**Background**

Canteens and small restaurants can't find enough trained wok cooks for busy hours. They need a two-station induction stir-fry machine on a wheeled seasoning cabinet. One helper loads the ingredients and picks a recipe, and the machine heats, seasons and stirs. The maker is a sheet-metal shop for catering equipment and will build 400 machines a year. It is a middle-priced product, so cost matters, but it must survive daily commercial use.

**Goals**

- Cook 1.5 kg in each station, each with its own recipe.
- Stir at up to 80 rpm and scrape the wok, with no metal touching its coating.
- Hold four liquids, at least 18 litres in all. Dose any of them to either station, 100 ml of a thin liquid within 20 s.
- Free the wok for lifting out within 5 s of the end of cooking. In a power cut one person must be able to do it by hand, wherever the stirring has stopped.
- Let wok, lid and stirring tools come off for washing without tools.

**Constraints**

- At most 700 mm wide, 1,000 mm deep and 1,500 mm high in every working position, with the cabinet shut. Wok rim at most 1,000 mm above the floor.
- At most 120 kg empty.
- Single-phase 230 V from a 32 A IEC 60309 socket; 7.3 kW in all.
- Protection IP24.
- Must not tip on a 10 degree slope in its worst position.
- A closing station may press on a hand with at most 150 N. Heat and stirring run only while it is closed.
- An emergency stop within the cook's reach at the front, and a deliberate reset.
- Large panels must need no press tools. Moulds and dies are affordable only for pieces needed 800 or more times a year.

# The design

### What the numbers ask for

The socket gives 230 V × 32 A = 7.36 kW. Two 3.5 kW induction generators take 7.0 kW, so pumps, motors and fans must share what is left. The control has to cap the sum at 7.3 kW.

A 1.5 kg batch weighs 14.7 N. The steel blades reach a radius of 132 mm, so a stirrer torque of 4.5 N m gives 4.5 / 0.132 = 34 N there, over twice the weight of the food. With 21 litres and two batches aboard, the machine weighs about 124 kg.

### Two woks within 700 mm

Each wok is 330 mm across the rim, and its seat ring is 344 mm. I hinge a lid arm beside each wok. It carries lid, blades and stirrer motor, and swings up 80 degrees.

| Choice | Taken | Alternative | Why it loses |
|---|---|---|---|
| Woks | One behind the other, 370 mm apart | Side by side | Two rings take 688 mm, leaving 12 mm for walls and hinges |
| Hinge towers | At the right of each wok | Behind each wok | The rings leave 26 mm between them and 20 mm behind. Two 92 mm towers add 66 + 72 mm, making 873 mm deep into 1,011 mm |
| Lift drive | Gear on a one-way clutch | Gear keyed to the shaft | 18 N m at the lid's near edge, 82 mm from the pivot, presses with 220 N |

The price of this layout is that a cook at the front would reach over the front station to the rear one, and could burn an arm. So the rear station is served from the left. Its wok handle points that way, within the 700 mm, and a second stop button sits on the left side, 508 mm forward of that wok's centre.

### An arm that lifts but can't press

A self-locking worm motor of 6.5 N m drives 18 teeth into 54: 6.5 × 3 = 19.5 N m before mesh losses, rated at 18. The arm's weight asks for about 8 N m when closed, an estimate to be checked by weighing. If the whole batch clung to the blades, that would add 14.7 N × 0.24 m = 3.5 N m. At 15 rpm / 3 the arm turns 30 degrees a second and is open in 2.7 s.

The one-way clutch lets the arm close only by its own weight, 8 / 0.082 = 98 N at the lid's near edge. It also lets the cook raise the arm without power. The clutch is rated at 85 N m against a peak of 30.

The 25 mm pivot shaft runs in two 6005 bearings, 75 mm apart. The spindle's axis lies only 3 mm from the middle plane of the front bearing, so the arm hardly levers on the pair. The shaft's 14 mm bore passes four 4 mm tubes and a 5 mm cable; the outermost tube reaches 6.7 mm of the 7 mm radius. They twist there instead of bending. Under the arm's key 12.5 − 4 − 7 = 1.5 mm of wall remains, so the peak gives 30,000 / (2 × 283 mm² × 1.5 mm) = 35 MPa in shear.

Inside the plastic shell an 8 mm aluminium spine takes the load. Beside the hub it is 44 mm wide. There the peak torque leaves 30 × 172 / 240 = 21.5 N m, or 46 MPa in bending.

An adjustable screw on the shaft's stop lever sets the closed height. Two sensors see the lever's flag, and heat and blades run only while the "down" sensor is on.

### Stirring without scratching

Two blades raked at 30 degrees lift the food and let it fall over behind them. The steel stays about 9 mm above the wok's bottom, and a 1.6 mm silicone lip bridges the gap and scrapes. The lip bends when the arm rises with the blades unparked.

The blade carrier pushes onto a 12 mm spindle and is held by a ball plunger. The spindle's 4 mm cross pin bears on the carrier at about 9 mm radius, so it carries 6 N m / 18 mm = 333 N on each side, or 27 MPa in shear. The lid is clamped by a hub that unscrews by hand once the carrier is off.

### Heat, air and spills

Each wok sits in a glass-ceramic bowl over its coil. The generator stands on 6 mm feet in a roofed duct below, so a leak runs off the roof and past it. Both generator fans draw from one filtered intake between them and blow apart, so neither breathes the other's hot air. Two more fans empty the space under the deck at the back.

### Eight pumps, no changeover valves

Four bottles hold 2 × 6 + 2 × 4.5 = 21 litres. A tee on each bottle's hose feeds one peristaltic pump per station. Four pumps with changeover valves would make the stations wait for each other. At 400 ml/min, 100 ml takes 15 s.

### Pieces and processes at 400 a year

| Pieces | Material | Process and what it asks |
|---|---|---|
| Frame | 304 tube, 25 × 25 × 1.5 | Sawn square and welded |
| Base, walls, deck, fascia, doors | 304 sheet, mostly 1.5 mm | Laser and brake; inside radius one thickness |
| Ducts, fan walls | 5052 aluminium sheet | Laser and brake |
| Door handle strips, hinge stiles | 6063 aluminium | Extruded, stiles also anodised; constant section |
| Woks; seat rings | 430; 304 | Spun; round |
| Drip trays | 304, 0.8 mm | Drawn; 6 degree walls |
| Tower plates, arm hubs, spines | 6061 aluminium | Milled, spines laser cut; bearing and seal seats bored in one set-up |
| Gears, pinions | C45, zinc plated | Turned and hobbed |
| Shafts, spindles, blade carriers | 304 | Turned; running seats ground |
| Arm bases; covers | PBT-GF30; PC | Moulded; 1 degree draft |
| Lids, lid hubs | PPSU | Moulded; gates kept off clamped faces |
| Wipers | Silicone | Moulded over the blades |

Both stations use the same pieces, so every mould serves at least 800 a year. The door frame is symmetric from top to bottom and serves both sides.

I buy the motors, pumps, bearings, clutches, seals, coils, generators, bowls, fans, castors, screen and switchgear.

### Building and servicing it

The frame is welded first, then fitted with electrics, pumps, generators and doors. The deck is built aside with its bowls, towers and arms, lowered onto the frame and screwed to three lugs. A cover in its left side opens to the plugs. Hand holes in the shelf reach the tower bolts, and each lift motor comes off backward with its pinion.

### Verdicts

| Target | Verdict |
|---|---|
| 1.5 kg per station, scraped | To be tested with sticky food |
| 80 rpm | Met by the motor's rating: 80 rpm at 4.5 N m |
| No metal on the coating | 9 mm at the bottom; clearance while the arm swings to be tested |
| 18 litres, four liquids | Met: 21 litres |
| 100 ml in 20 s | Met by rating: 15 s; thick sauces are slower |
| Wok free in 5 s | Met: 2.7 s to lift, after up to 0.75 s to park the blades at 80 rpm |
| Opening by hand | The clutch allows it; blade clearance at every stopping place to be tested |
| Washing without tools | Met for wok, lid and carrier with blades |
| 700 mm wide | Met: 650 closed, about 687 with arms raised, and at most 359 + 21 + 308 = 688: from the end of the rear wok's handle to the wok's centre, on to the cabinet's middle, and out to a right castor turned outward |
| 1,000 mm deep | Met: about 873 with wok handle and rear shield |
| 1,500 mm high; rim at 1,000 | Met: about 1,340; 881 |
| 120 kg | Estimated at 100; to be weighed |
| 7.3 kW | Not shown: 7.0 kW for the generators and up to 0.5 kW from the 24 V supply can exceed it, so it hangs on the control's cap, which is to be tested at full load |
| IP24 | To be tested |
| 10 degree slope | Estimated at 15 backward; to be tested in every direction. The deck overhangs the rear castors, and with these 580 mm behind the door faces the estimate is only 10.8. They stand at 645, near the ends of the base rails. Even if the weight's centre were as high as the deck, the slope would be tan 10.8° + 65 / 835 = 0.269, which is 15 degrees |
| 150 N on a hand | At the lid's near edge 98 N from weight alone, 140 N with a whole batch clinging to the blades; impact, and a fist caught nearer the pivot above the drip tray, to be tested. Closer to it than (8 + 3.5) N m / 150 N = 77 mm the target is missed: a soft sensing strip under the arm must make the motor raise it in time. As the 8 N m is an estimate, weighing the arm must settle how far toward the lid the strip reaches. How soft it must be, and how its lead passes the pivot, are to be worked out too |
| Closed-only running; stop and reset | Stop and reset met by the safety relay, with a stop button on the front console, about 760 mm above the floor; closed-only running is missed: it rests on one sensor and the controller, and its behaviour in a fault is to be tested. A second sensor per station must cut heat and stirrer through a safety relay, without the controller, and leave the lift its power. To be worked out are a contactor for each generator, a supply for each stirrer apart from its lift's, and room for them behind the bulkhead |
| Tooling | Met: large panels are laser cut and folded, and every piece from a mould or die is used at least 2 × 400 = 800 times a year |
| Middle price | Not costed; bought parts, tools and shop hours are to be added up before release |
| Daily commercial use | Open: the 35 MPa in the shaft and 46 MPa in the spine leave out notches and fatigue, which are to be worked out; wear of lips, pump hoses and clutches needs an endurance run |

I accept these weak spots:

- An arm raised by hand in a power cut stays up until power returns.
- Either stop button halts both stations.
- The reset button and main switch are on the left, and the rear station is served from there, so that side must stay reachable, with room to stand.
- The dosing nozzles stay in the arm and are cleaned in place.

I haven't yet drawn the sensing strip and second sensors into the model that follows. Each guards against injury, so until both are in I release nothing for building but one machine to be weighed.

design.py (build123d, millimetres) builds the pieces and their assembly, and ends with product, the parts list, where each made piece names the folder of its shop programs. Its other words: bodies: what moves as one, the first standing still; joins: how the copies of a body hold; joints: a tree, each at 0 in the pose drawn; stops: copies that meet at the end of a range; loops: pins that close a linkage; couples: gears, screws, belts and cables; cables: drawn only; order: each copy with the way it comes from, and how far; show: about six seconds of the product at work; carries: the load of its use; yearly: how many are made in a year; spec: the ratings, loads, sizes and flows of such a product; drives: what moves each axis; tools: tool points with their payload. Part 1 of 5:

FILE: design.py
"""Two-station induction stir-fry machine on a wheeled seasoning cabinet."""
import functools
import math

from build123d import *


# Stock. Every fold has an inside radius of one thickness.
SHEET = 1.5
BASE_T = 2
PLATE = 3
TUBE, TUBE_WALL, TUBE_R = 25, 1.5, 2  # frame
CLEAR = {3: 3.4, 4: 4.5, 5: 5.5, 6: 6.6, 8: 9}  # ISO 273 medium
PITCH = {3: 0.5, 4: 0.7, 5: 0.8, 6: 1, 8: 1.25, 12: 1.75}  # ISO 261 coarse
TIGHT = 0.02  # of pressed pins and keys; bearing seats are N7
JOURNAL_OVER, SLIDE_UNDER = 0.01, 0.02  # ground shafts: k6 under bearings, f7 where a hub slides or a lip runs
SEAT_TIGHT, LEAD_IN, RELIEF = 0.02, 0.5, 2.5
KEY_PLAY = 0.06  # hub keyways are D10
CLINCH, CLINCH_H = {4: (5.4, 7.9), 5: (6.4, 8.7)}, 2  # self-clinching nuts: hole and body, and height
NUT_HOLE = CLINCH[4][0]
RIVET_NUT_HOLE, RIVET_NUT_HEAD = 6, 0.5  # M4, reduced head

# Cabinet: origin on the floor, under the middle of the door faces
HALF = 270
INNER = HALF - SHEET
BASE_Z, FLOOR_Z, STEP_Z, BODY_Z, CREASE_Z, DECK_Z = 110, 132, 565, 665, 697, 835
FRONT_Y, BASE_DEEP, BACK_Y, DEEP = 20, 680, 748, 820
BULKHEAD_Y = 501
PARTITION_X = 180
SHELF_Z = 623.5  # top face
SHELF_UNDER = SHELF_Z - SHEET
POST_X = INNER - TUBE / 2
POST_IN = INNER - TUBE
POST_Y = [FRONT_Y + TUBE / 2, BULKHEAD_Y + TUBE / 2, BACK_Y - SHEET - RIVET_NUT_HEAD - TUBE / 2]
POST_L = BODY_Z - TUBE - FLOOR_Z
RAIL_Z = BODY_Z - TUBE / 2
SIDE_RAIL_L = DEEP - SHEET - FRONT_Y
CROSS_RAIL_Y = [POST_Y[0], DEEP - SHEET - TUBE / 2]
BASE_RAIL_W, BASE_RAIL_H, BASE_RAIL_Y = 60, 20, 5
CASTOR_X, CASTOR_Y = 228, [95, 645]  # the rear ones stand far back, as the deck overhangs them
CASTOR_WHEEL, CASTOR_TREAD, CASTOR_TRAIL, CASTOR_HEAD, CASTOR_STEM = 75, 32, 42, 52, 12
BUSH_D, BUSH_L, BUSH_FLANGE, BUSH_FLANGE_T = 20, 19.5, 40, 2
CASTOR_Z = BASE_Z - BUSH_FLANGE_T
FASCIA_Y, FASCIA_Z, FASCIA_END = 8, 638, (28, 624)
FASCIA_SLOTS, FASCIA_PITCH, FASCIA_SLOT, FASCIA_ROWS = 27, 18.5, (14, 3), [9.5, 15.5]
FASCIA_SCREW_X = [-200, 0, 200]
PANEL_Y, PANEL_TOP, PANEL_GAP = (38.5, 507.5), 610, 1
PANEL_PINS, STUD_D = [(255, 110), (255, 430)], 5  # clinch studs
PULL_Y, PULL_Z, PULL_W, PULL_H, PULL_DEEP = [88, 393], 558.5, 40, 57, 12
PULL_LIP = 10  # the pocket runs on above its window, and the fingers hook behind the panel
SLIT_Y, WALL_HOLE, WALL_HOLES = (551, 741), 3.5, [(24, 626), (32, 626)]
BACK_SCREW_Z = [160, 350, 540]
LUG_W, LUG_FRONT_X, LUG_REAR_X, LUG_HOLE_Z = 20, 123, [-200, 200], 9
CATCH_D, CATCH_L, STRIKE_T = 16, 10, 1.5
DOOR_CATCHES = [(-20, 607), (20, 607)]
PANEL_CATCHES = [(150, 594), (442, 594)]
PANEL_CATCH_X = INNER - STRIKE_T - CATCH_L
HAND_HOLE, HAND_HOLE_Y, HAND_COVER, HAND_COVER_Y, HAND_COVER_SCREWS = (60, 100), 51, (70, 118), -6, [(-15, -58), (15, -58)]  # in the shelf, under each tower's bolts

# Doors: origin on the face, at half height and at the cabinet's middle; the left door is the right one turned over
DOOR_H, DOOR_Z, DOOR_T, DOOR_BORDER = 487, 377.5, 16.5, 30.5
DOOR_GAP, HANDLE_X, HANDLE_LIP, HANDLE_WALL, HANDLE_TONGUE = 1, 37, 11, 2, 21
DOOR_PIVOT, DOOR_OPEN = (261, 9), 105
STILE_W, GLASS_T, GLASS_LAP = 18, 4, 8
DOOR_CATCH_Y = DOOR_T + STRIKE_T + CATCH_L
HINGE_PIN, HINGE_PIN_L, HINGE_COLLAR = 6, 11, 10
DOOR_BUSH_SEAT = (8, 14)
HINGE_SCREWS = [(228, 56), (228, 72)]
STAY_PIN, STAY_POST, STAY_W, STAY_BUSH_D, STAY_BUSH_L, STAY_PLAY = (166, 9.5), (160, 42), 14, 7, (4, 6), 0.2  # on the door and under the shelf
CATCH_FLANGE, STAY_NOTCH = 148, (14, 12)  # shelf and partition leave the stays room

# Deck and console
CONSOLE_SLOPE = 59
CONSOLE_Y = (DECK_Z - CREASE_Z) / math.tan(math.radians(CONSOLE_SLOPE))
CONSOLE = Plane((0, 0, CREASE_Z), (1, 0, 0), (0, -math.sin(math.radians(CONSOLE_SLOPE)), math.cos(math.radians(CONSOLE_SLOPE))))
SCREEN_AT, BEZEL, SCREEN_LIT = (0, 69.5), (185, 118), (155, 87)
SCREEN_BODY, SCREEN_DEEP, SCREEN_SCREW_X = (170, 103), 30, [-75, 75]
STOP_AT, STOP_HOLE, STOP_HEAD, STOP_RISE, STOP_TRAVEL = (175, 73), 22.3, 40, 33, 5
CHEEK_FOLD_Y, DECK_GASKET_T = (78, 769), 3
SPONGE, SCREEN_GASKET_T = 1.5, 1  # sponge gaskets are drawn free, so many times their gap: a third is squeezed out
BEAM_Y, BRACKET_REACH = (86, DEEP - 2 * SHEET - 0.5), 50
GUARD_TOP, GUARD_FOOT, GUARD_R, GUARD_RIM = 980, 823, 40, 14
ANTENNA_AT = (-230, 795)
DECK_EARTH_AT, PANEL_EARTH_AT = (-230, 745), (-200, 250)  # on the back wall and the back panel
RESET_AT, LEFT_STOP_AT, HATCH_AT, HATCH, HATCH_LAP = (120, 700), (120, 764), (475, 750), (560, 106), 18  # in the left cheek

# Stations: origin on the deck, at the wok's centre
WOK_X, WOK_Y = -21, [258, 628]
WOK_T, WOK_RIM, WOK_RIM_Z = 1.5, 165, 46
WOK_BOTTOM, WOK_FLAT, WOK_R1, WOK_A1, WOK_R2, WOK_A2 = -48, 45, 200, 22, 48, 81  # outside of the dish
BOWL_T, BOWL_SPREAD, BOWL_FLANGE, DECK_HOLE = 4, 1.5, 160.5, 309.2  # the deck's hole centres the bowl within 0.3
BOWL_BED, BOWL_SEAL = (311, 321, 4), (307, 317, 2.8)  # silicone under and on the bowl's flange: bore, outside and height; the ring squeezes the sponge to 2
BOWL_TOP = BOWL_BED[2] + BOWL_T
RING_T, RING_OUT, RING_TOP, RING_IN, RING_H = 1, 172, 160, 153, 11
HANDLE_TURNS, HANDLE_RISE = [230, 180], 7  # about the wok's axis from +x, and above level; the rear wok is served from the left
ROD_D, ROD_R, ROD_Z, ROD_KICK, ROD_FEEDS = 12, 15, 26, 45, (5, 17, 133)
FERRULE_AT, FERRULE_L, GRIP_L, GRIP_D, CAP_L, CAP_STUD = 7.5, 11, 115, (22, 26), 31, (6, 12)
CAP_EYE, CAP_EYE_Z, CAP_WAIST, CAP_WAIST_DEEP, ROD_TAP = 10, 17.5, (7, 28), 2, (6, 19, 15)
GRIP_PIN, GRIP_PIN_AT = (4, 16), 5  # it keys the grip to the rod
GRIP_SLOT, SHUT_OFF = (17.2, 4.8), 4  # the pin's slot at its mouth; its walls lean so far, as the mould's halves shut on each other there
HANDLE_PLATE, HANDLE_PLATE_T, RIVET_D, RIVET_Y = (70, 26), 3, 6, 24
REST_R, REST_W, REST_H, REST_T, REST_SLOT, REST_SEAT, REST_FLARE, REST_TIP = 174, 46, 42, 6, 22, 19, 28, 2
COIL_GAP, COIL_T, FORMER_T, COIL_IN, COIL_SPAN, COIL_LEG = 4, 5, 4, 24, 30, 70
RING_SENSOR_AT, RING_SENSOR_D, RING_SENSOR_L, SENSOR_PRESS = (0, 72), 12, 16, 2  # under the heated ring; the middle sensor's holder is squeezed by the bowl
DUCT_W, DUCT_Y, DUCT_TOP, DUCT_FOOT = 200, (0.5 - (WOK_Y[1] - WOK_Y[0]) / 2, 140), 756 - DECK_Z, 22  # the two ducts meet between the stations
FAN_WALL_Y, FAN_WALL_TENON, HOB_TURNS = -130, 30, [180, 0]
DUCT_FLOOR = SHELF_Z - DECK_Z
DUCT_SCREWS = [(s * (DUCT_W / 2 + 13), y) for s in (-1, 1) for y in (-150, 115)]
COIL_LEGS = [(x, y) for x in (-COIL_LEG, COIL_LEG) for y in (-COIL_LEG, COIL_LEG)]
COIL_LEAD_AT = (0, 105)
GENERATOR, GENERATOR_FEET, GENERATOR_SCREWS = (180, 230, 80), 6, [(x, y) for x in (-82, 82) for y in (-100, 100)]
FAN_S, FAN_T, FAN_BORE, FAN_PITCH, FAN_FLANGE, FAN_GUARD_T, FAN_HOLE = 120, 38, 115.6, 105, 4, 4, 4.3
FAN_Z = DUCT_FLOOR + FAN_S / 2 + 2
FAN_HOLES = [(u, v) for u in (-FAN_PITCH / 2, FAN_PITCH / 2) for v in (-FAN_PITCH / 2, FAN_PITCH / 2)]

# Cooling air: in by two filters in the base pan, and up through the shelf into the closed room between the two fans. These blow apart, each over its own generator,
# into the space under the deck, which the fascia's slots flush too; from there it passes the coils and leaves at the back.
GRILLE = (94, 8), (0, 11), (1, 9)  # before each fan: slot, pitch and count
INLETS, INLET_SLOTS, FILTER, FILTER_PIN = [((128, 354), 0), ((-65, 450), 90)], ((80, 6), (0, 11), (1, 22)), (94, 276, 10), 130  # place and turn
SHELF_INTAKE = (190, 104)
EXHAUSTS, SHIELD_GAP = [(-125, 756), (83, 756)], 25

# Towers: origin on the deck, on the face under the pivot
REACH, PIVOT_Z, LIFT_RANGE, TOWER_SET = 240, 124, 80, -12
TOWER_W, TOWER_DEEP, TOWER_H, TOWER_R, TOWER_SEAM, TOWER_EDGE = 92, 178, 177, 40, 23, 2
TOWER_GASKET_T, TOWER_GASKET_W, TOWER_SPIGOT, HOOD_PLAY = 1, 6, 5, 0.2
FACE_T = TOWER_SEAM + TOWER_SPIGOT
PLATE_Y, PLATE_T = 84, 16  # bearing plate
PLATE_BACK = PLATE_Y + PLATE_T
TOWER_BOLTS = [(x, y) for x in (-16, 16) for y in (12, PLATE_Y + PLATE_T / 2)]
TOWER_DOWEL, TOWER_DOWELS, DOWEL_SEAT, DOWEL_PLAY = (6, 16), [(0, y) for _, y in TOWER_BOLTS[:2]], 14, 0.1  # their holes in the deck are cut with the bowl's
TOWER_WAY, TOWER_WAY_Y = (68, 48), 125  # for the motor and the leads
UNION_D, UNION_Y, UNION_PITCH, UNION_ENDS = 12, 160, 18, (-24, 18)  # in the deck, under the hood
PILLAR_D, PILLAR_SPIGOT, PILLARS = 12, 8, [(x, z) for x in (-32, 32) for z in (22, 78)]
PILLAR_STUD, PILLAR_TAP, TOMMY_HOLE = (6, 11), (5, 17, 14), 4
BOLT_TAP, PILLAR_SEAT, SMALL_TAP, SPIGOT_SEAT = (8, 21, 17), (6, 17, 14), (4, 14, 11.5), 6  # thread, depth of drill and tap
HOOD_SCREW_Z = [50, 95]
SHAFT_D, SHAFT_BORE, SHAFT_COLLAR, SHAFT_Y, BORE_BREAK, END_PLAY = 25, 14, 30, (-30, 100), 1, 0.3
PIVOT_COLLAR = (SHAFT_D - 0.4, 33.4, 5)  # a sponge ring shuts the arm's shaft hole against steam
PIVOT_BEARING, PIVOT_SEAL, FRONT_BEARING_Y = (25, 47, 12), (25, 40, 7), 9  # 6005 and DIN 3760
MODULE, GEAR_TEETH, PINION_TEETH, BACKLASH = 1.5, 54, 18, 0.1
CLUTCH, CLUTCH_SPLIT, CLUTCH_KEYWAY = (25, 52, 15), 36, 2  # CSK25PP
GEAR_Y, GEAR_FACE, PINION_FACE, PINION_BORE = 58, CLUTCH[2], 18, 10
LEVER_Y = GEAR_Y + GEAR_FACE
LEVER_L = PLATE_Y - LEVER_Y
PINION_Y = GEAR_Y - 1
PINION_Z = PIVOT_Z - MODULE * (GEAR_TEETH + PINION_TEETH) / 2
SHAFT_KEY, SHAFT_KEY_SUNK, SHAFT_KEY_Y = (8, 7, 20), 4, -17  # DIN 6885 A
CLUTCH_KEY, CLUTCH_KEY_SUNK, CLUTCH_KEY_Y, GEAR_KEY = (8, 5, 25), 3.2, (GEAR_Y + PLATE_Y) / 2, (8, 5, 14)  # DIN 6885-3 A
PINION_KEY, PINION_KEY_SUNK = (3, 3, 16), 1.8  # DIN 6885 A
LEVER_HUB, LEVER_LIP, LEVER_R, TOE_W, TOE_ANGLE, FLAG_ANGLES = 40, 31, 37, 14, 230, (35, 65)  # angles from the arm's direction, the way it opens
STOP_R, STOP_PIN_D, STOP_PIN_L, SEAT_SCREW, BUFFER_D, BUFFER_T, OVERRUN = 31, 6, 20, (5, 20), 14, 5, 2
SENSOR_D, SENSOR_L, SENSOR_R, SENSOR_EARLY, SENSOR_GAP = 8, 40, 32, 2, 1  # each sees the flag's edge so many degrees before its end
LIFT_BOX, LIFT_CAN, LIFT_HOLES = (-40, 20, 50, 44), (42, 88, 6), [(u, v) for u in (-30, 13) for v in (-18, 18)]
MOTOR_PILOT, LIFT_PILOT, WORM_WHEEL = 20, (32, 12), (32, 10)  # the pinion passes the hole for the lift motor's pilot
TRAY_AT, TRAY, TRAY_H, TRAY_DRAFT, TRAY_R, TRAY_T, TRAY_RIM = (-14, -76), (92, 128), 55, 6, 14, 0.8, 4
TRAY_STOP_AT, TENON_W = (TRAY_AT[0], TRAY_AT[1] - TRAY[1] / 2 + 2), 12  # the stop's tenon is welded from below
HOLDER_H, HOLDER_WING, HOLDER_SCREWS = 40, 24, [(-40, 8), (40, 8)]

# Arms: origin on the spindle's axis, at the underside
PIVOT_UP, NOSE_R, ARM_H = 29, 66, 113
WALL = 2.5
CORNER_R = WALL / 2  # in the cover's inside corners
DRAFT = 1  # the upright walls lean for the mould
ARM_Z = PIVOT_Z - PIVOT_UP
TAIL_X, TAIL_Y, STEP_X = REACH + PIVOT_UP, TOWER_SET - 2, 170
SEAM_LOW, SEAM_HIGH, SEAM_X, SHOULDER, SHOULDER_R = 26, 72, (92, 134), 8, 4
DOME_R, CROWN_R, DOME_LEAN, BASE_EDGE = 170, 36, 1, 1
CAP_D, CAP_PROUD = 54, 12
CAP_HOLE, CAP_BARB, CAP_LEG_W, CAP_GRIP, SHAFT_HOLE = 42, 0.4, 14, WALL + 0.2, 33
TAIL_SCREWS = [(-40, 62), (-57, 31), (-23, 31)]
COVER_SCREWS = [(15, 18), (65, 18)]
BASE_SCREWS = [(112, 22), (112, -34)]
SPINE_T = 8
SPINE_TOP = WALL + SPINE_T
HUB_Y, HUB_BORE_Y, TONGUE_Z, SET_SCREW_AT = (-62, -18), -40, 18, (REACH, -29)
HUB_BORE_L = HUB_Y[1] - HUB_BORE_Y + 2.5
HUB_SCREWS = [(x, y) for x in (182, 200) for y in (-52, -28)]
HUB_DOWEL, HUB_DOWELS, HUB_SLOT_L = (4, 14), [(178, -40), (206, -40)], 5  # in the hub the first stands in a slot and the second in a reamed hole
DOG = (4, 2)  # the set screw's point stands in a hole of the shaft
SPINDLE_D, SPINDLE_COLLAR, SPINDLE_END, SPINDLE_FLAT, SPINDLE_Z = 12, 15, 10, 4, (-78, 70)
SPINDLE_BEARING, LOCATING_BEARING, SPINDLE_SEAL, SPINDLE_BEARING_Z = (12, 28, 8), (12, 32, 10), (12, 22, 7), [-21, 13]  # 6001, 6201 and DIN 3760
FLOAT_PLAY, FLOAT_ROOM, BORE_RELIEF = 0.02, 0.5, 29  # the lower bearing slides in a G7 seat
HOUSING_D, HOUSING_NECK, HOUSING_Z, HOUSING_FLANGE, HOUSING_FLANGE_T, HOUSING_PCD = 42, 36, (-30, 28), 72, 7, 58
HOUSING_PITCH, HOUSING_THREAD, HOUSING_RELIEF = 1.5, (-16, -3), 3
CIRCLIP_GROOVE = (33.7, 1.3)  # DIN 472
STANDOFF_L, STANDOFFS = 30, [(x, y) for x in (-24, 44) for y in (-40, 40)]
MOTOR_PLATE_Z = SPINE_TOP + STANDOFF_L
STIR_BOX, STIR_CAN, STIR_HOLES = (-36, 26, 50, 47), (46, 104, 12), [(u, v) for u in (-26, 18) for v in (-18, 18)]
NOZZLE_X, NOZZLE_D, NOZZLE_Z = 84, 28, -14
NOZZLE_HOLE, NOZZLE_FLANGE, NOZZLE_FLANGE_T, NOZZLE_PITCH, NOZZLE_BORE = 28.3, 36, 2, 9, 3.7  # the bores grip the 4 mm tubes
CUSHION_T, LID_T, LID_RIM, LID_DROP, LID_SHOULDER = 2, 3, 158, 47.5, 40
LID_WINDOW_R, LID_WINDOW_ANGLES, LID_WINDOW_SPAN = (91, 144), (128, 232), 49
LID_HUB_D, LID_HUB_H = 118, 45
LID_HUB_WALL, LID_HUB_THREAD = 3.5, 10
LID_HUB_Z = -CUSHION_T - LID_T
CUSHION_D, LID_GATE_R = 100, 56  # the lid's gate lies outside the cushion, where its stub stands free under the arm's nose
CARRIER_D, CARRIER_NECK, CARRIER_Z, CARRIER_FLATS, CARRIER_FLAT_Z, BLADE_SCREW_Z = 30, 24, (-112, -37), 20, -84, [-92, -106]
CARRIER_COLLAR, CARRIER_COLLAR_H = 45, 14
CARRIER_BORE = (SPINDLE_D + 0.1, CARRIER_Z[1] - SPINDLE_Z[0] + 1)
DRIVE_PIN_D, DRIVE_PIN_Z, DETENT_Z, PLUNGER = 4, -55, -68, (8, 16, 4.5)
DRIVE_SLOT, FUNNEL_W, FUNNEL_ANGLE, DRAIN_D = DRIVE_PIN_D + 0.2, 22, 60, 4  # a V across the whole neck turns the carrier until the pin drops into its slot
DRAIN_Z = SPINDLE_Z[0] - 2
BLADE_T, BLADE_RAKE, BLADE_KNEE_Z, BLADE_TAB, BLADE_PARK = 4, 30, -20, (-8, 24), 90  # the knee's height is from the deck
BLADE_BAND, WIPER_BAND, WIPER_T, LIP_T = (10, 34), (7, 20), 8, 1.6  # bands from the wok's surface inward; the lip bridges the rest

# Seasoning and electrics
BIG_BOTTLE, BIG_BOTTLES = (178, 328, 52), [(-152, 118), (53, 118)]
SMALL_BOTTLE, SMALL_BOTTLES = (165, 295, 40), [(-178, 315), (-6, 315)]
FOOT_VALVE_Z = 170
PUMP_Y, PUMP_Z, PUMP_EAR, PUMP_PORT, PUMP_PORT_X, PUMP_PORT_L, PUMP_MOTOR = [208, 291, 374, 457], [520, 310], 35, 15, 18, 44, (36, 70)
TEE_Z, TEE_D = sum(PUMP_Z) / 2, 12  # 45 of free hose lie between a tee and each pump
GROMMET = (30, 24, 37)  # hole, bore and flange
TUBE_WAYS, DRIVE_WAY, MAINS_WAY, SIGNAL_WAY = [(232, 402), (232, 482)], [(160, 570), (160, 620)], (-190, 560), (-222, 630)
PUMP_WAYS = [(35, z) for z in PUMP_Z]
DIN_AT, DIN_L, DIN_SCREW = [(-120, 500), (-105, 350)], 220, 100  # EN 60715 rails 35 x 7.5, for 230 V and for 24 V
SUPPLY_AT, SUPPLY, SUPPLY_HOLES = (-100, 205), (230, 127, 40), [(u, v) for u in (-75, 75) for v in (-25, 25)]
BOARD_AT, BOARD, BOARD_T, BOARD_LIFT = [(145, 480), (145, 330)], (150, 100), 1.6, 10
BOARD_HOLES = [(u * (BOARD[0] / 2 - 5), v * (BOARD[1] / 2 - 5)) for u in (-1, 0, 1) for v in (-1, 1)]
BOARD_PLUGS = {"lift": (-48, 41), "stir": (-22, 41), "down": (11, 42), "up": (22.5, 42), "heat": (37, 42), "bus in": (54, 42), "bus out": (66, 12),
               "power": (-66, 0), "pump 1": (-45, -42), "pump 2": (-20, -42), "pump 3": (20, -42), "pump 4": (45, -42)}
EARTH_AT, TAG_T, GLAND_AT, SPEAKER_AT, SPEAKER_PITCH, PLUG_R = (-228, 290), 1.2, (-190, 783), (-60, 783), 42, 35
SWITCH_AT, SWITCH_BOX, SWITCH_FLANGE, SWITCH_SCREW = (680, 420), (50, 90, 58), (70, 130, 3), 56  # the main switch, in the left wall

LOW = (Align.CENTER, Align.CENTER, Align.MIN)
HIGH = (Align.CENTER, Align.CENTER, Align.MAX)
CUT = Mode.SUBTRACT
UP, DOWN, LEFT, RIGHT, FORE, AFT = (0, 0, 1), (0, 0, -1), (-1, 0, 0), (1, 0, 0), (0, -1, 0), (0, 1, 0)


def at_x(x):
    """Sketch plane (y, z) that faces +x."""
    return Plane.YZ.offset(x)


def at_y(y):
    """Sketch plane (x, z) that faces the front, -y."""
    return Plane.XZ.offset(-y)


def at_z(z):
    return Plane.XY.offset(z)


def polar(r, angle, centre=(0, 0)):
    return centre[0] + r * math.cos(math.radians(angle)), centre[1] + r * math.sin(math.radians(angle))


def outline(corners, plane=Plane.XY):
    """A face through corners (u, v) or (u, v, radius)."""
    spots, ends = [Vector(*c[:2]) for c in corners], []
    for k, (spot, corner) in enumerate(zip(spots, corners)):
        back, on = (spots[k - 1] - spot).normalized(), (spots[(k + 1) % len(spots)] - spot).normalized()
        radius, half = (*corner, 0)[2], math.radians(back.get_angle(on)) / 2
        leg = radius / math.tan(half)
        ends.append((spot + back * leg, radius and spot + (back + on).normalized() * (radius / math.sin(half) - radius), spot + on * leg))
    with BuildSketch(plane) as face:
        with BuildLine():
            for k, (first, middle, last) in enumerate(ends):
                if (first - ends[k - 1][2]).length > 1e-6:
                    Line(ends[k - 1][2], first)
                if (last - first).length > 1e-6:
                    ThreePointArc(first, middle, last)
        make_face()
    return face.sketch


def beside(corners, gap):
    """The line that runs gap to the left of an open line of corners, with concentric radii."""
    spots, moved = [Vector(*c[:2]) for c in corners], []
    ways = [(b - a).normalized() for a, b in zip(spots, spots[1:])]
    for spot, corner, a, b in zip(spots, corners, ways[:1] + ways, ways + ways[-1:]):
        place = spot + Vector(-a.Y - b.Y, a.X + b.X) * (gap / (1 + a.dot(b)))
        radius = (*corner, 0)[2]
        moved.append((place.X, place.Y, radius and radius - gap * math.copysign(1, a.cross(b).Z)))
    return moved


def folded(corners, plane, t=SHEET):
    """Section of a folded sheet. One face runs through the corners, and the metal lies to its left."""
    face = [corners[0]]
    for a, b, c in zip(corners, corners[1:], corners[2:]):
        left = (b[0] - a[0]) * (c[1] - b[1]) > (b[1] - a[1]) * (c[0] - b[0])
        face.append(b if len(b) > 2 else (*b, 2 * t if left else t))
    face.append(corners[-1])
    return outline(face + beside(face, t)[::-1], plane)


def patch(u0, v0, u1, v1, plane=Plane.XY, radius=0):
    return outline([(u0, v0, radius), (u1, v0, radius), (u1, v1, radius), (u0, v1, radius)], plane)


def window(centre, size, plane=Plane.XY, radius=0):
    return patch(centre[0] - size[0] / 2, centre[1] - size[1] / 2, centre[0] + size[0] / 2, centre[1] + size[1] / 2, plane, radius)


def circles(d, spots, plane=Plane.XY):
    with BuildSketch(plane) as rounds:
        with Locations(*spots):
            Circle(d / 2)
    return rounds.sketch


def slots(size, centre, pitch, count, plane=Plane.XY, turn=0):
    with BuildSketch(plane) as field:
        with Locations(centre), GridLocations(*pitch, *count):
            SlotOverall(*size, rotation=turn)
    return field.sketch


def lathe(corners):
    """Half section (r, z) of a piece that is round about z."""
    return outline(corners, Plane.XZ)


def drilled(d, depth, thread=0):
    """A blind hole down from z = 0 that ends in the drill's point; with thread, tapped so deep and drilled at the core size below."""
    core = (d - PITCH[d]) / 2 if thread else d / 2
    mouth = [(d / 2, 0), (d / 2, -thread), (core, -thread)] if thread else [(core, 0)]
    with BuildPart() as hole:
        revolve(lathe([(0, 0), *mouth, (core, -depth), (0, -depth - core / math.tan(math.radians(59)))]), Axis.Z)
    return hole.part


def stud(d, length):
    """Half section of a threaded stud under z = 0, with its chamfer and relief."""
    return [(0, -length), (d / 2 - 0.7, -length), (d / 2, 0.7 - length), (d / 2, -RELIEF), (d / 2 - 0.8, -RELIEF), (d / 2 - 0.8, 0)]


def rims(builder, d):
    """The round edges of that diameter."""
    return builder.edges().filter_by(GeomType.CIRCLE).filter_by(lambda edge: abs(2 * edge.radius - d) < 0.001)


def sharp_edges(builder, above):
    """The edges over that height at which two faces meet at an angle."""
    normals = {}
    for face in builder.faces():
        for edge in face.edges():
            normals.setdefault(edge, []).append(face.normal_at(edge @ 0.5))
    return ShapeList(edge for edge, sides in normals.items() if edge.center().Z > above and sides[0].get_angle(sides[-1]) > 20)


def seat(point, out):
    """A place whose z axis points out of the work."""
    return Location(Plane(point, z_dir=out))


def both(spots):
    return [(s * u, v) for s in (-1, 1) for u, v in spots]


def shifted(spots, origin):
    return [(origin[0] + u, origin[1] + v) for u, v in spots]


def from_pivot(angle, along, across=0):
    """The place (x, z) on the tower that lies along and across a line from the pivot; the angle counts from the closed arm, the way it opens."""
    u, v = polar(across, angle + 90, polar(along, angle))
    return -u, PIVOT_Z + v


PIVOT_SEAT, SPINDLE_SEAT, CLUTCH_SEAT = (size[1] - SEAT_TIGHT for size in (PIVOT_BEARING, LOCATING_BEARING, CLUTCH))
STATION_XY = [(WOK_X, y) for y in WOK_Y]
TOWER_XY = shifted(STATION_XY, (REACH, TOWER_SET))
SEAT_TIP = TOE_W / 2 - SEAT_SCREW[1]
STOP_PIN_AT = from_pivot(TOE_ANGLE, STOP_R, SEAT_TIP - STOP_PIN_D / 2)
BUFFER_AT = from_pivot(TOE_ANGLE + LIFT_RANGE + OVERRUN, STOP_R, (TOE_W + BUFFER_D) / 2)
SENSORS = [from_pivot(a, SENSOR_R) for a in (FLAG_ANGLES[0] + SENSOR_EARLY, FLAG_ANGLES[1] + LIFT_RANGE - SENSOR_EARLY)]
UNIONS = [((n - 1.5) * UNION_PITCH, UNION_Y) for n in range(4)]
LIFT_SCREWS = [(v, PINION_Z + u) for u, v in LIFT_HOLES]
STIR_SCREWS = [(-u, v) for u, v in STIR_HOLES]
HOUSING_SCREWS = [polar(HOUSING_PCD / 2, a) for a in range(45, 360, 90)]
NOZZLES = [(u * NOZZLE_PITCH / 2, v * NOZZLE_PITCH / 2) for u in (-1, 1) for v in (-1, 1)]
PUMPS = [(y, z) for z in PUMP_Z for y in PUMP_Y]
PUMP_SCREWS = [(y + s * PUMP_EAR, z) for y, z in PUMPS for s in (-1, 1)]
TEES = [(y - PUMP_PORT, TEE_Z) for y in PUMP_Y]
SHELF_WAYS = [*TUBE_WAYS, *DRIVE_WAY, MAINS_WAY, SIGNAL_WAY]
DIN_SCREWS = [spot for place in DIN_AT for spot in shifted([(-DIN_SCREW, 0), (DIN_SCREW, 0)], place)]
BOARD_POSTS = [spot for place in BOARD_AT for spot in shifted(BOARD_HOLES, place)]
SPEAKER_SCREWS = shifted([(u * SPEAKER_PITCH / 2, v * SPEAKER_PITCH / 2) for u in (-1, 1) for v in (-1, 1)], SPEAKER_AT)
LUG_FRONT_Z = BODY_Z + RIVET_NUT_HEAD + SHEET
HAND_HOLES = shifted(TOWER_XY, (0, HAND_HOLE_Y))
HAND_SCREWS = [spot for place in HAND_HOLES for spot in shifted(HAND_COVER_SCREWS, place)]
EXHAUST_SCREWS = [spot for place in EXHAUSTS for spot in shifted(FAN_HOLES, place)]
FILTER_PINS = [polar(s * FILTER_PIN, turn + 90, place) for place, turn in INLETS for s in (-1, 1)]
HOB_SCREWS = [polar(v, turn + 90, polar(u, turn, place)) for place, turn in zip(STATION_XY, HOB_TURNS) for u, v in GENERATOR_SCREWS + DUCT_SCREWS]
HATCH_SCREWS = [(u * HATCH[0] / 2.2, v * (HATCH[1] + HATCH_LAP) / 2) for u in (-1, 0, 1) for v in (-1, 1)]
SWITCH_SCREWS = shifted([(0, -SWITCH_SCREW), (0, SWITCH_SCREW)], SWITCH_AT)


# ---- Frame and cabinet

def box_section(w, h):
    with BuildSketch() as section:
        RectangleRounded(w, h, TUBE_R)
        RectangleRounded(w - 2 * TUBE_WALL, h - 2 * TUBE_WALL, TUBE_R - TUBE_WALL, mode=CUT)
    return section.sketch


def make_post():
    # A corner of the welded frame
    with BuildPart() as post:
        extrude(box_section(TUBE, TUBE), POST_L)
    return post.part


def make_rear_post():
    # It also takes the screws of the back panel
    with BuildPart() as post:
        extrude(box_section(TUBE, TUBE), POST_L)
        extrude(circles(RIVET_NUT_HOLE, [(0, z - FLOOR_Z) for z in BACK_SCREW_Z], at_y(TUBE / 2)), TUBE / 2, mode=CUT)
    return post.part


def make_side_rail():
    # The deck rests on it
    with BuildPart() as rail:
        extrude(box_section(TUBE, TUBE), SIDE_RAIL_L)
    return rail.part


def make_rear_rail():
    # It carries two deck lugs
    with BuildPart() as rail:
        extrude(box_section(TUBE, TUBE), POST_IN, both=True)
    return rail.part


def make_front_rail():
    # It carries the fascia
    with BuildPart() as rail:
        extrude(box_section(TUBE, TUBE), POST_IN, both=True)
        extrude(circles(RIVET_NUT_HOLE, [(0, x) for x in FASCIA_SCREW_X], at_y(TUBE / 2)), TUBE / 2, mode=CUT)
    return rail.part


def make_base_rail():
    # It stiffens the pan between the castors
    with BuildPart() as rail:
        extrude(box_section(BASE_RAIL_W, BASE_RAIL_H), BASE_DEEP - 2 * BASE_RAIL_Y)
        extrude(circles(BUSH_D, [(0, y - BASE_RAIL_Y) for y in CASTOR_Y], at_y(0)), BASE_RAIL_H, both=True, mode=CUT)
    return rail.part


def make_castor_bush():
    # Welded into the base rail, and tapped for the stem
    top, body = BUSH_L, BUSH_D / 2 - 0.1
    with BuildPart() as bush:
        revolve(lathe([(0, -BUSH_FLANGE_T), (BUSH_FLANGE / 2, -BUSH_FLANGE_T), (BUSH_FLANGE / 2, 0), (body, 0), (body, top - 0.5), (body - 0.5, top), (0, top)]), Axis.Z)
        Hole(CASTOR_STEM / 2)
    return bush.part


def make_base_pan():
    bend = 2 * BASE_T
    with BuildPart() as pan:
        extrude(folded([(BASE_DEEP, BASE_Z), (BASE_DEEP, FLOOR_Z), (0, FLOOR_Z), (0, BASE_Z)], at_x(0), BASE_T), HALF - bend - 1, both=True)
        extrude(folded([(HALF, BASE_Z), (HALF, FLOOR_Z), (-HALF, FLOOR_Z), (-HALF, BASE_Z)], at_y(BASE_DEEP / 2), BASE_T), BASE_DEEP / 2 - bend - 1, both=True)
        for y in (BASE_T, BASE_DEEP):  # the flanges close the corners
            extrude(patch(-HALF, BASE_Z, HALF, FLOOR_Z - bend - 0.5, at_y(y)), BASE_T)
        for x in (-HALF, HALF - BASE_T):
            extrude(patch(BASE_T + 0.5, BASE_Z, BASE_DEEP - BASE_T - 0.5, FLOOR_Z - bend - 0.5, at_x(x)), BASE_T)
        extrude(circles(HINGE_PIN, both([DOOR_PIVOT]), at_z(FLOOR_Z)), -BASE_T, mode=CUT)
        extrude(circles(STUD_D, PANEL_PINS + FILTER_PINS, at_z(FLOOR_Z)), -BASE_T, mode=CUT)
        for place, turn in INLETS:
            extrude(slots(INLET_SLOTS[0], (0, 0), *INLET_SLOTS[1:], Plane(Pos(*place, FLOOR_Z) * Rot(0, 0, turn))), -BASE_T, mode=CUT)
    return pan.part


def make_rear_floor():
    # It closes the electrical bay behind the base
    with BuildPart() as floor:
        extrude(folded([(BACK_Y - SHEET, FLOOR_Z), (BASE_DEEP, FLOOR_Z), (BASE_DEEP, BASE_Z + 2)], at_x(0)), INNER, both=True)
    return floor.part


def wall_outline():
    chin = FASCIA_Z + (FASCIA_END[1] - FASCIA_Z) * (FRONT_Y - FASCIA_Y) / (FASCIA_END[0] - FASCIA_Y)
    return outline([(FRONT_Y, FLOOR_Z), (BACK_Y, FLOOR_Z), (BACK_Y, STEP_Z), (DEEP, STEP_Z), (DEEP, BODY_Z), (FASCIA_Y, BODY_Z), (FASCIA_Y, FASCIA_Z), (FRONT_Y, chin)], Plane.YZ)


def make_left_wall():
    with BuildPart() as wall:
        extrude(wall_outline(), SHEET)
        extrude(circles(WALL_HOLE, WALL_HOLES, Plane.YZ), SHEET, mode=CUT)
        extrude(window(SWITCH_AT, [side + 1 for side in SWITCH_BOX[:2]], Plane.YZ, 2), SHEET, mode=CUT)
        extrude(circles(NUT_HOLE, SWITCH_SCREWS, Plane.YZ), SHEET, mode=CUT)
    return wall.part


def make_right_wall():
    with BuildPart() as wall:
        extrude(wall_outline(), SHEET)
        extrude(circles(WALL_HOLE, WALL_HOLES, Plane.YZ), SHEET, mode=CUT)
        extrude(patch(PANEL_Y[0], BASE_Z, PANEL_Y[1], PANEL_TOP, Plane.YZ, 1), SHEET, mode=CUT)
        extrude(patch(SLIT_Y[0], PANEL_TOP, SLIT_Y[1], PANEL_TOP + SHEET, Plane.YZ), SHEET, mode=CUT)
    return wall.part


def make_rear_housing():
    with BuildPart() as housing:
        extrude(folded([(BACK_Y - SHEET, STEP_Z), (DEEP, STEP_Z), (DEEP, BODY_Z)], at_x(0)), INNER, both=True)
        floor = at_z(STEP_Z)
        extrude(circles(25.2, [GLAND_AT], floor), SHEET, mode=CUT)  # M25 gland
        extrude(circles(CLEAR[3], SPEAKER_SCREWS, floor), SHEET, mode=CUT)
        extrude(slots((30, 3), SPEAKER_AT, (0, 7), (1, 5), floor), SHEET, mode=CUT)
    return housing.part


def make_back_panel():
    # It closes the electrical bay
    with BuildPart() as panel:
        back = at_y(BACK_Y)
        extrude(patch(-INNER + 0.5, FLOOR_Z, INNER - 0.5, STEP_Z - 0.5, back, 2), SHEET)
        extrude(circles(CLEAR[4], both([(POST_X, z) for z in BACK_SCREW_Z]), back), SHEET, mode=CUT)
        extrude(circles(STUD_D, [PANEL_EARTH_AT], back), SHEET, mode=CUT)
    return panel.part


def make_shelf():
    # It carries the induction units, hinge plates and door catches
    edge, notch = DOOR_CATCH_Y + 3 * SHEET, TUBE / 2 + 0.3
    with BuildPart() as shelf:
        top = at_z(SHELF_Z)
        extrude(patch(-INNER, edge, INNER, DEEP - SHEET, top), -SHEET)
        extrude(folded([(edge, SHELF_Z), (DOOR_CATCH_Y, SHELF_Z), (DOOR_CATCH_Y, SHELF_Z - 28)], at_x(0)), CATCH_FLANGE, both=True)
        for spot in both([(POST_X, y) for y in POST_Y]):
            extrude(window(spot, (2 * notch, 2 * notch), top), -SHEET, mode=CUT)
        extrude(circles(GROMMET[0], SHELF_WAYS, top), -SHEET, mode=CUT)
        extrude(circles(CLINCH[5][0], both(HINGE_SCREWS), top), -SHEET, mode=CUT)
        extrude(circles(NUT_HOLE, HOB_SCREWS + both([STAY_POST]), top), -SHEET, mode=CUT)
        extrude(window((WOK_X, sum(WOK_Y) / 2), SHELF_INTAKE, top, 6), -SHEET, mode=CUT)
        for spot in HAND_HOLES:
            extrude(window(spot, HAND_HOLE, top, 10), -SHEET, mode=CUT)
        extrude(circles(NUT_HOLE, HAND_SCREWS, top), -SHEET, mode=CUT)
        extrude(circles(CLEAR[4], DOOR_CATCHES, at_y(DOOR_CATCH_Y)), -SHEET, mode=CUT)
    return shelf.part


def make_hand_hole_cover():
    # It keeps fingers and spills from passing the shelf
    with BuildPart() as cover:
        extrude(window((0, HAND_COVER_Y), HAND_COVER, radius=5), SHEET)
        with Locations(*HAND_COVER_SCREWS):
            Hole(CLEAR[4] / 2)
    return cover.part


def make_bulkhead():
    # It parts the bottles from the electrics
    with BuildPart() as wall:
        extrude(folded([(-POST_IN, BULKHEAD_Y + TUBE), (-POST_IN, BULKHEAD_Y), (POST_IN, BULKHEAD_Y), (POST_IN, BULKHEAD_Y + TUBE)], at_z(FLOOR_Z)), SHELF_UNDER - FLOOR_Z)
        face = at_y(BULKHEAD_Y)
        extrude(circles(GROMMET[0], PUMP_WAYS, face), -SHEET, mode=CUT)
        extrude(circles(NUT_HOLE, DIN_SCREWS, face), -SHEET, mode=CUT)
        extrude(circles(CLEAR[4], shifted(SUPPLY_HOLES, SUPPLY_AT), face), -SHEET, mode=CUT)
        extrude(circles(4.2, BOARD_POSTS, face), -SHEET, mode=CUT)  # M3 clinch standoffs
        extrude(circles(STUD_D, [EARTH_AT], face), -SHEET, mode=CUT)
    return wall.part


def make_partition():
    with BuildPart() as wall:
        extrude(folded([(PARTITION_X, BULKHEAD_Y), (PARTITION_X, FRONT_Y), (POST_IN, FRONT_Y)], at_z(FLOOR_Z)), SHELF_UNDER - FLOOR_Z)
        extrude(patch(PARTITION_X - 1, 0, HALF, FRONT_Y + STAY_NOTCH[0], at_z(SHELF_UNDER)), -STAY_NOTCH[1], mode=CUT)
        face = at_x(PARTITION_X)
        extrude(circles(PUMP_MOTOR[0] + 2, PUMPS, face), SHEET, mode=CUT)
        extrude(circles(NUT_HOLE, PUMP_SCREWS, face), SHEET, mode=CUT)
        extrude(circles(TEE_D + 0.3, TEES, face), SHEET, mode=CUT)
    return wall.part


def make_fascia():
    top = LUG_FRONT_Z
    slope = Plane((0, FASCIA_Y, FASCIA_Z), LEFT, (0, FASCIA_END[1] - FASCIA_Z, FASCIA_Y - FASCIA_END[0]))
    with BuildPart() as fascia:
        extrude(folded([(FRONT_Y + TUBE, top), (FASCIA_Y, top), (FASCIA_Y, FASCIA_Z), FASCIA_END], at_x(0)), INNER - 0.5, both=True)
        for row in FASCIA_ROWS:
            extrude(slots(FASCIA_SLOT, (0, row), (FASCIA_PITCH, 0), (FASCIA_SLOTS - 4 * (row > 10), 1), slope), -SHEET, mode=CUT)
        for s in (-1, 1):  # room for the posts and hinge plates
            extrude(patch(s * 212, 13, s * HALF, 40, slope), -SHEET, mode=CUT)
        extrude(circles(CLEAR[4], [(x, POST_Y[0]) for x in FASCIA_SCREW_X], at_z(top)), -SHEET, mode=CUT)
    return fascia.part


def make_deck_lug():
    # The deck is screwed to it
    with BuildPart() as lug:
        extrude(folded([(0, 16), (0, 0), (25, 0)], at_x(0)), LUG_W / 2, both=True)
        extrude(circles(NUT_HOLE, [(0, LUG_HOLE_Z)], at_y(0)), -SHEET, mode=CUT)
    return lug.part


def make_side_panel():
    first, last, top = PANEL_Y[0] + PANEL_GAP, PANEL_Y[1] - PANEL_GAP, PANEL_TOP - PANEL_GAP
    with BuildPart() as panel:
        extrude(folded([(HALF - 24, FLOOR_Z), (HALF, FLOOR_Z), (HALF, top), (HALF - 10, top)], at_y(BULKHEAD_Y - 3)), BULKHEAD_Y - FRONT_Y - TUBE - 6)
        extrude(patch(first, FLOOR_Z + 2 * SHEET + 1, last, top - 2 * SHEET - 1, at_x(INNER)), SHEET)
        for y in PULL_Y:
            extrude(window((y, PULL_Z), (PULL_W, PULL_H), at_x(INNER), 2), SHEET, mode=CUT)
        extrude(circles(7.5, PANEL_PINS, at_z(FLOOR_Z)), SHEET, mode=CUT)
    return panel.part


def make_pull_pocket():
    u, v, deep = PULL_W / 2 + SHEET, (PULL_H + PULL_LIP) / 2 + SHEET, PULL_DEEP + SHEET
    with BuildPart() as pocket:
        extrude(folded([(-u, deep), (-u, 0), (u, 0), (u, deep)], at_y(0)), v - 2 * SHEET - 0.5, both=True)
        extrude(folded([(-v, deep), (-v, 0), (v, 0), (v, deep)], at_x(0)), u - 2 * SHEET - 0.5, both=True)
    return pocket.part


def make_catch_bracket():
    # It holds a magnet of the side panel
    z = PANEL_CATCHES[0][1]
    with BuildPart() as bracket:
        extrude(folded([(PANEL_CATCH_X, z - 10), (PANEL_CATCH_X, SHELF_UNDER), (PANEL_CATCH_X - 20, SHELF_UNDER)], at_y(0)), 15, both=True)
        extrude(circles(CLEAR[4], [(0, z)], at_x(PANEL_CATCH_X)), -SHEET, mode=CUT)
    return bracket.part


# ---- Doors

def make_door_frame():
    top = DOOR_H / 2
    with BuildPart() as frame:
        extrude(folded([(DOOR_T, top), (0, top), (0, -top), (DOOR_T, -top)], at_x(HANDLE_X + 0.2)), HALF - STILE_W - HANDLE_X - 0.7)
        extrude(patch(HANDLE_X + 0.2, -top + 2 * SHEET + 0.5, HALF, top - 2 * SHEET - 0.5, at_y(SHEET)), SHEET)
        extrude(patch(HANDLE_X + DOOR_BORDER, -top + DOOR_BORDER - 2, HALF - DOOR_BORDER, top - DOOR_BORDER + 2, at_y(SHEET), 1), SHEET, mode=CUT)
        extrude(circles(NUT_HOLE, [STAY_PIN]), top, both=True, mode=CUT)  # the upper hole takes the stay's nut and the lower one drains
    return frame.part


def make_door_glass():
    edge = DOOR_BORDER - GLASS_LAP
    with BuildPart() as glass:
        extrude(patch(HANDLE_X + edge, -DOOR_H / 2 + edge, HALF - edge, DOOR_H / 2 - edge, at_y(SHEET), 2), -GLASS_T)
    return glass.part


HANDLE_SECTION = [(DOOR_GAP, 0, 1), (HANDLE_LIP, 0, 0.8), (HANDLE_LIP, HANDLE_WALL, 0.8), (DOOR_GAP + HANDLE_WALL, HANDLE_WALL, 1), (DOOR_GAP + HANDLE_WALL, DOOR_T - HANDLE_WALL, 6),
                  (HANDLE_X - HANDLE_WALL, DOOR_T - HANDLE_WALL, 8), (HANDLE_X - HANDLE_WALL, 0, 0.5), (HANDLE_X, 0, 0.5), (HANDLE_X, SHEET), (HANDLE_X + HANDLE_TONGUE, SHEET, 0.5),
                  (HANDLE_X + HANDLE_TONGUE, SHEET + HANDLE_WALL, 0.5), (HANDLE_X, SHEET + HANDLE_WALL, 1), (HANDLE_X, DOOR_T, 7), (DOOR_GAP, DOOR_T, 5)]
HANDLE_STRIP_L = DOOR_H - 4 * SHEET
STILE_SECTION = [(HALF - STILE_W, SHEET, 0.5), (HALF, SHEET, 0.5), (HALF, DOOR_T, 5), (HALF - STILE_W, DOOR_T, 0.5)]


def make_handle_strip():
    with BuildPart() as strip:
        extrude(outline(HANDLE_SECTION), HANDLE_STRIP_L / 2, both=True)
    return strip.part


def make_hinge_stile():
    with BuildPart() as stile:
        extrude(outline(STILE_SECTION), DOOR_H / 2, both=True)
        with Locations(*[seat((*DOOR_PIVOT, s * DOOR_H / 2), (0, 0, s)) for s in (-1, 1)]):
            add(drilled(*DOOR_BUSH_SEAT), mode=CUT)
    return stile.part

def make_hinge_plate():
    # It carries the upper pin of a door
    x, y = DOOR_PIVOT
    (back, _), (_, last) = HINGE_SCREWS
    with BuildPart() as plate:
        extrude(outline([(back - 12, y - 4, 8), (x + 7, y - 7, 6), (x + 7, y + 8, 6), (back + 12, y + 8, 3), (back + 12, last + 10, 4), (back - 12, last + 10, 4)]), PLATE / 2, both=True)
        with Locations(*HINGE_SCREWS):
            Hole(CLEAR[5] / 2)
        with Locations(DOOR_PIVOT):
            Hole(HINGE_PIN / 2)
    return plate.part


def make_hinge_pin():
    r, top = HINGE_PIN / 2 - 0.04, HINGE_PIN_L
    with BuildPart() as pin:
        revolve(lathe([(0, -BASE_T), (r, -BASE_T), (r, 0), (HINGE_COLLAR / 2, 0), (HINGE_COLLAR / 2, 1), (r, 1), (r, top - 0.6), (r - 0.6, top), (0, top)]), Axis.Z)
    return pin.part


STAY_ARM = Vector(*STAY_PIN) - Vector(*DOOR_PIVOT)
STAY_SHUT, STAY_OPEN = [(Vector(*DOOR_PIVOT) + STAY_ARM.rotate(Axis.Z, angle) - Vector(*STAY_POST)).length for angle in (0, DOOR_OPEN)]


def make_door_stay():
    # It swings on the door and slides on a post under the shelf; the end of its slot stops the door, 48 from the hinge
    slot, first, last = STAY_BUSH_D + STAY_PLAY, STAY_SHUT - 2, STAY_OPEN - STAY_PLAY / 2
    with BuildPart() as stay:
        extrude(slots((last + 3 + STAY_W, STAY_W), ((last + 3) / 2, 0), (0, 0), (1, 1)), PLATE)
        extrude(slots((last - first + slot, slot), ((first + last) / 2, 0), (0, 0), (1, 1)), PLATE, mode=CUT)
        Hole(slot / 2)
    return stay.part


# ---- Deck

DECK_LINE = [(DEEP, BODY_Z), (DEEP, DECK_Z), (CONSOLE_Y, DECK_Z), (0, CREASE_Z), (0, BODY_Z)]


def make_deck():
    with BuildPart() as deck:
        extrude(folded(DECK_LINE, at_x(0)), INNER, both=True)
        top, back = at_z(DECK_Z), at_y(DEEP)
        extrude(circles(DECK_HOLE, STATION_XY, top), -SHEET, mode=CUT)
        for x, y in TOWER_XY:
            extrude(circles(CLEAR[8], shifted(TOWER_BOLTS, (x, y)), top), -SHEET, mode=CUT)
            extrude(window((x, y + TOWER_WAY_Y), TOWER_WAY, top, 6), -SHEET, mode=CUT)
            extrude(circles(TOWER_DOWEL[0] + DOWEL_PLAY, shifted(TOWER_DOWELS, (x, y)), top), -SHEET, mode=CUT)
            extrude(circles(UNION_D + 0.3, shifted(UNIONS, (x, y)), top), -SHEET, mode=CUT)
            extrude(window(*shifted([TRAY_STOP_AT], (x, y)), (TENON_W + 0.1, PLATE + 0.1), top), -SHEET, mode=CUT)
        extrude(window(SCREEN_AT, (SCREEN_BODY[0] + 1, SCREEN_BODY[1] + 1), CONSOLE, 2), -SHEET, mode=CUT)
        extrude(circles(STOP_HOLE, [STOP_AT], CONSOLE), -SHEET, mode=CUT)
        extrude(circles(CLEAR[4], [(LUG_FRONT_X, LUG_FRONT_Z + LUG_HOLE_Z)], at_y(0)), -SHEET, mode=CUT)
        extrude(circles(CLEAR[4], [(x, BODY_Z + LUG_HOLE_Z) for x in LUG_REAR_X], back), SHEET, mode=CUT)
        extrude(circles(12.3, [ANTENNA_AT], back), SHEET, mode=CUT)
        extrude(circles(STUD_D, [DECK_EARTH_AT], back), SHEET, mode=CUT)
        for place in EXHAUSTS:
            extrude(slots(GRILLE[0], place, *GRILLE[1:], back), SHEET, mode=CUT)
        extrude(circles(CLEAR[4], EXHAUST_SCREWS, back), SHEET, mode=CUT)
    return deck.part


def make_right_cheek():
    first, last = CHEEK_FOLD_Y
    foot = BODY_Z + DECK_GASKET_T
    root = foot + 3 * SHEET
    with BuildPart() as cheek:
        extrude(outline([DECK_LINE[0], *[(y, z, 2 * SHEET) for y, z in DECK_LINE[1:-1]], DECK_LINE[-1], (first - 2, BODY_Z), (first - 2, root), (last + 2, root), (last + 2, BODY_Z)], at_x(INNER)), SHEET)
        extrude(folded([(HALF - 22, foot), (HALF, foot), (HALF, root)], at_y(last)), last - first)
    return cheek.part


def make_left_cheek():
    with BuildPart() as cheek:
        add(mirror(make_right_cheek(), Plane.YZ, mode=Mode.PRIVATE))
        face = at_x(-HALF)
        extrude(circles(STOP_HOLE, [RESET_AT, LEFT_STOP_AT], face), SHEET, mode=CUT)
        extrude(window(HATCH_AT, HATCH, face, 10), SHEET, mode=CUT)
        extrude(circles(NUT_HOLE, shifted(HATCH_SCREWS, HATCH_AT), face), SHEET, mode=CUT)
    return cheek.part


def make_service_cover():
    # Behind it lie the plugs of screen, buttons, fans and generators, which are joined when the deck is on
    with BuildPart() as cover:
        extrude(window((0, 0), [side + 2 * HATCH_LAP for side in HATCH], radius=8), SHEET)
        with Locations(*HATCH_SCREWS):
            Hole(CLEAR[4] / 2)
    return cover.part


def make_deck_gasket():
    with BuildPart() as gasket:
        Box(10, CHEEK_FOLD_Y[1] - CHEEK_FOLD_Y[0], SPONGE * DECK_GASKET_T, align=LOW)
    return gasket.part


def make_tower_bracket():
    # It backs the deck under a tower, between the cheek and the beam
    edge = INNER - WOK_X - REACH
    with BuildPart() as bracket:
        extrude(folded([(edge, -45), (edge, -SHEET), (-BRACKET_REACH, -SHEET)], at_y(TOWER_DEEP + 8), PLATE), TOWER_DEEP + 20)
        extrude(circles(CLEAR[8], TOWER_BOLTS), -SHEET - PLATE, mode=CUT)
        extrude(circles(CLEAR[6], TOWER_DOWELS), -SHEET - PLATE, mode=CUT)
        extrude(circles(UNION_D + 0.6, UNIONS), -SHEET - PLATE, mode=CUT)
        extrude(window((0, TOWER_WAY_Y), TOWER_WAY, radius=6), -SHEET - PLATE, mode=CUT)
    return bracket.part


def make_deck_beam():
    # It keeps the towers from leaning toward the woks
    with BuildPart() as beam:
        extrude(box_section(BASE_RAIL_H, BASE_RAIL_W), BEAM_Y[1] - BEAM_Y[0])
    return beam.part


def make_outlet_shield():
    # It keeps splashes out of the exhaust fans; the air leaves below and at its ends
    (first, z), (last, _) = EXHAUSTS
    half, face = FAN_S / 2 + 4, DEEP + SHIELD_GAP + SHEET
    with BuildPart() as shield:
        extrude(folded([(face, z - half), (face, z + half), (DEEP + 0.3, z + half)], at_x(first - half)), last - first + 2 * half)
        extrude(circles(CLEAR[4], EXHAUST_SCREWS, at_y(face)), SHEET, mode=CUT)
    return shield.part


GUARD_LINE = [(HALF, GUARD_FOOT), (HALF, GUARD_TOP, GUARD_R), (-HALF, GUARD_TOP, GUARD_R), (-HALF, GUARD_FOOT)]


def make_splash_guard():
    with BuildPart() as guard:
        extrude(outline(GUARD_LINE, Plane.XZ), -SHEET)
    return guard.part


def make_guard_rim():
    with BuildPart() as rim:
        extrude(folded(GUARD_LINE, at_y(SHEET)), SHEET - GUARD_RIM)
    return rim.part


def make_screen_clamp():
    # It draws the screen against the console
    u, feet = SCREEN_BODY[0] / 2 + 9, -SCREEN_GASKET_T - SHEET
    with BuildPart() as clamp:
        extrude(folded([(-u, feet), (-u, -SCREEN_DEEP - PLATE), (u, -SCREEN_DEEP - PLATE), (u, feet)], at_y(0), PLATE), 20, both=True)
        with Locations(*[(x, 0) for x in SCREEN_SCREW_X]):
            Hole(CLEAR[4] / 2)
    return clamp.part
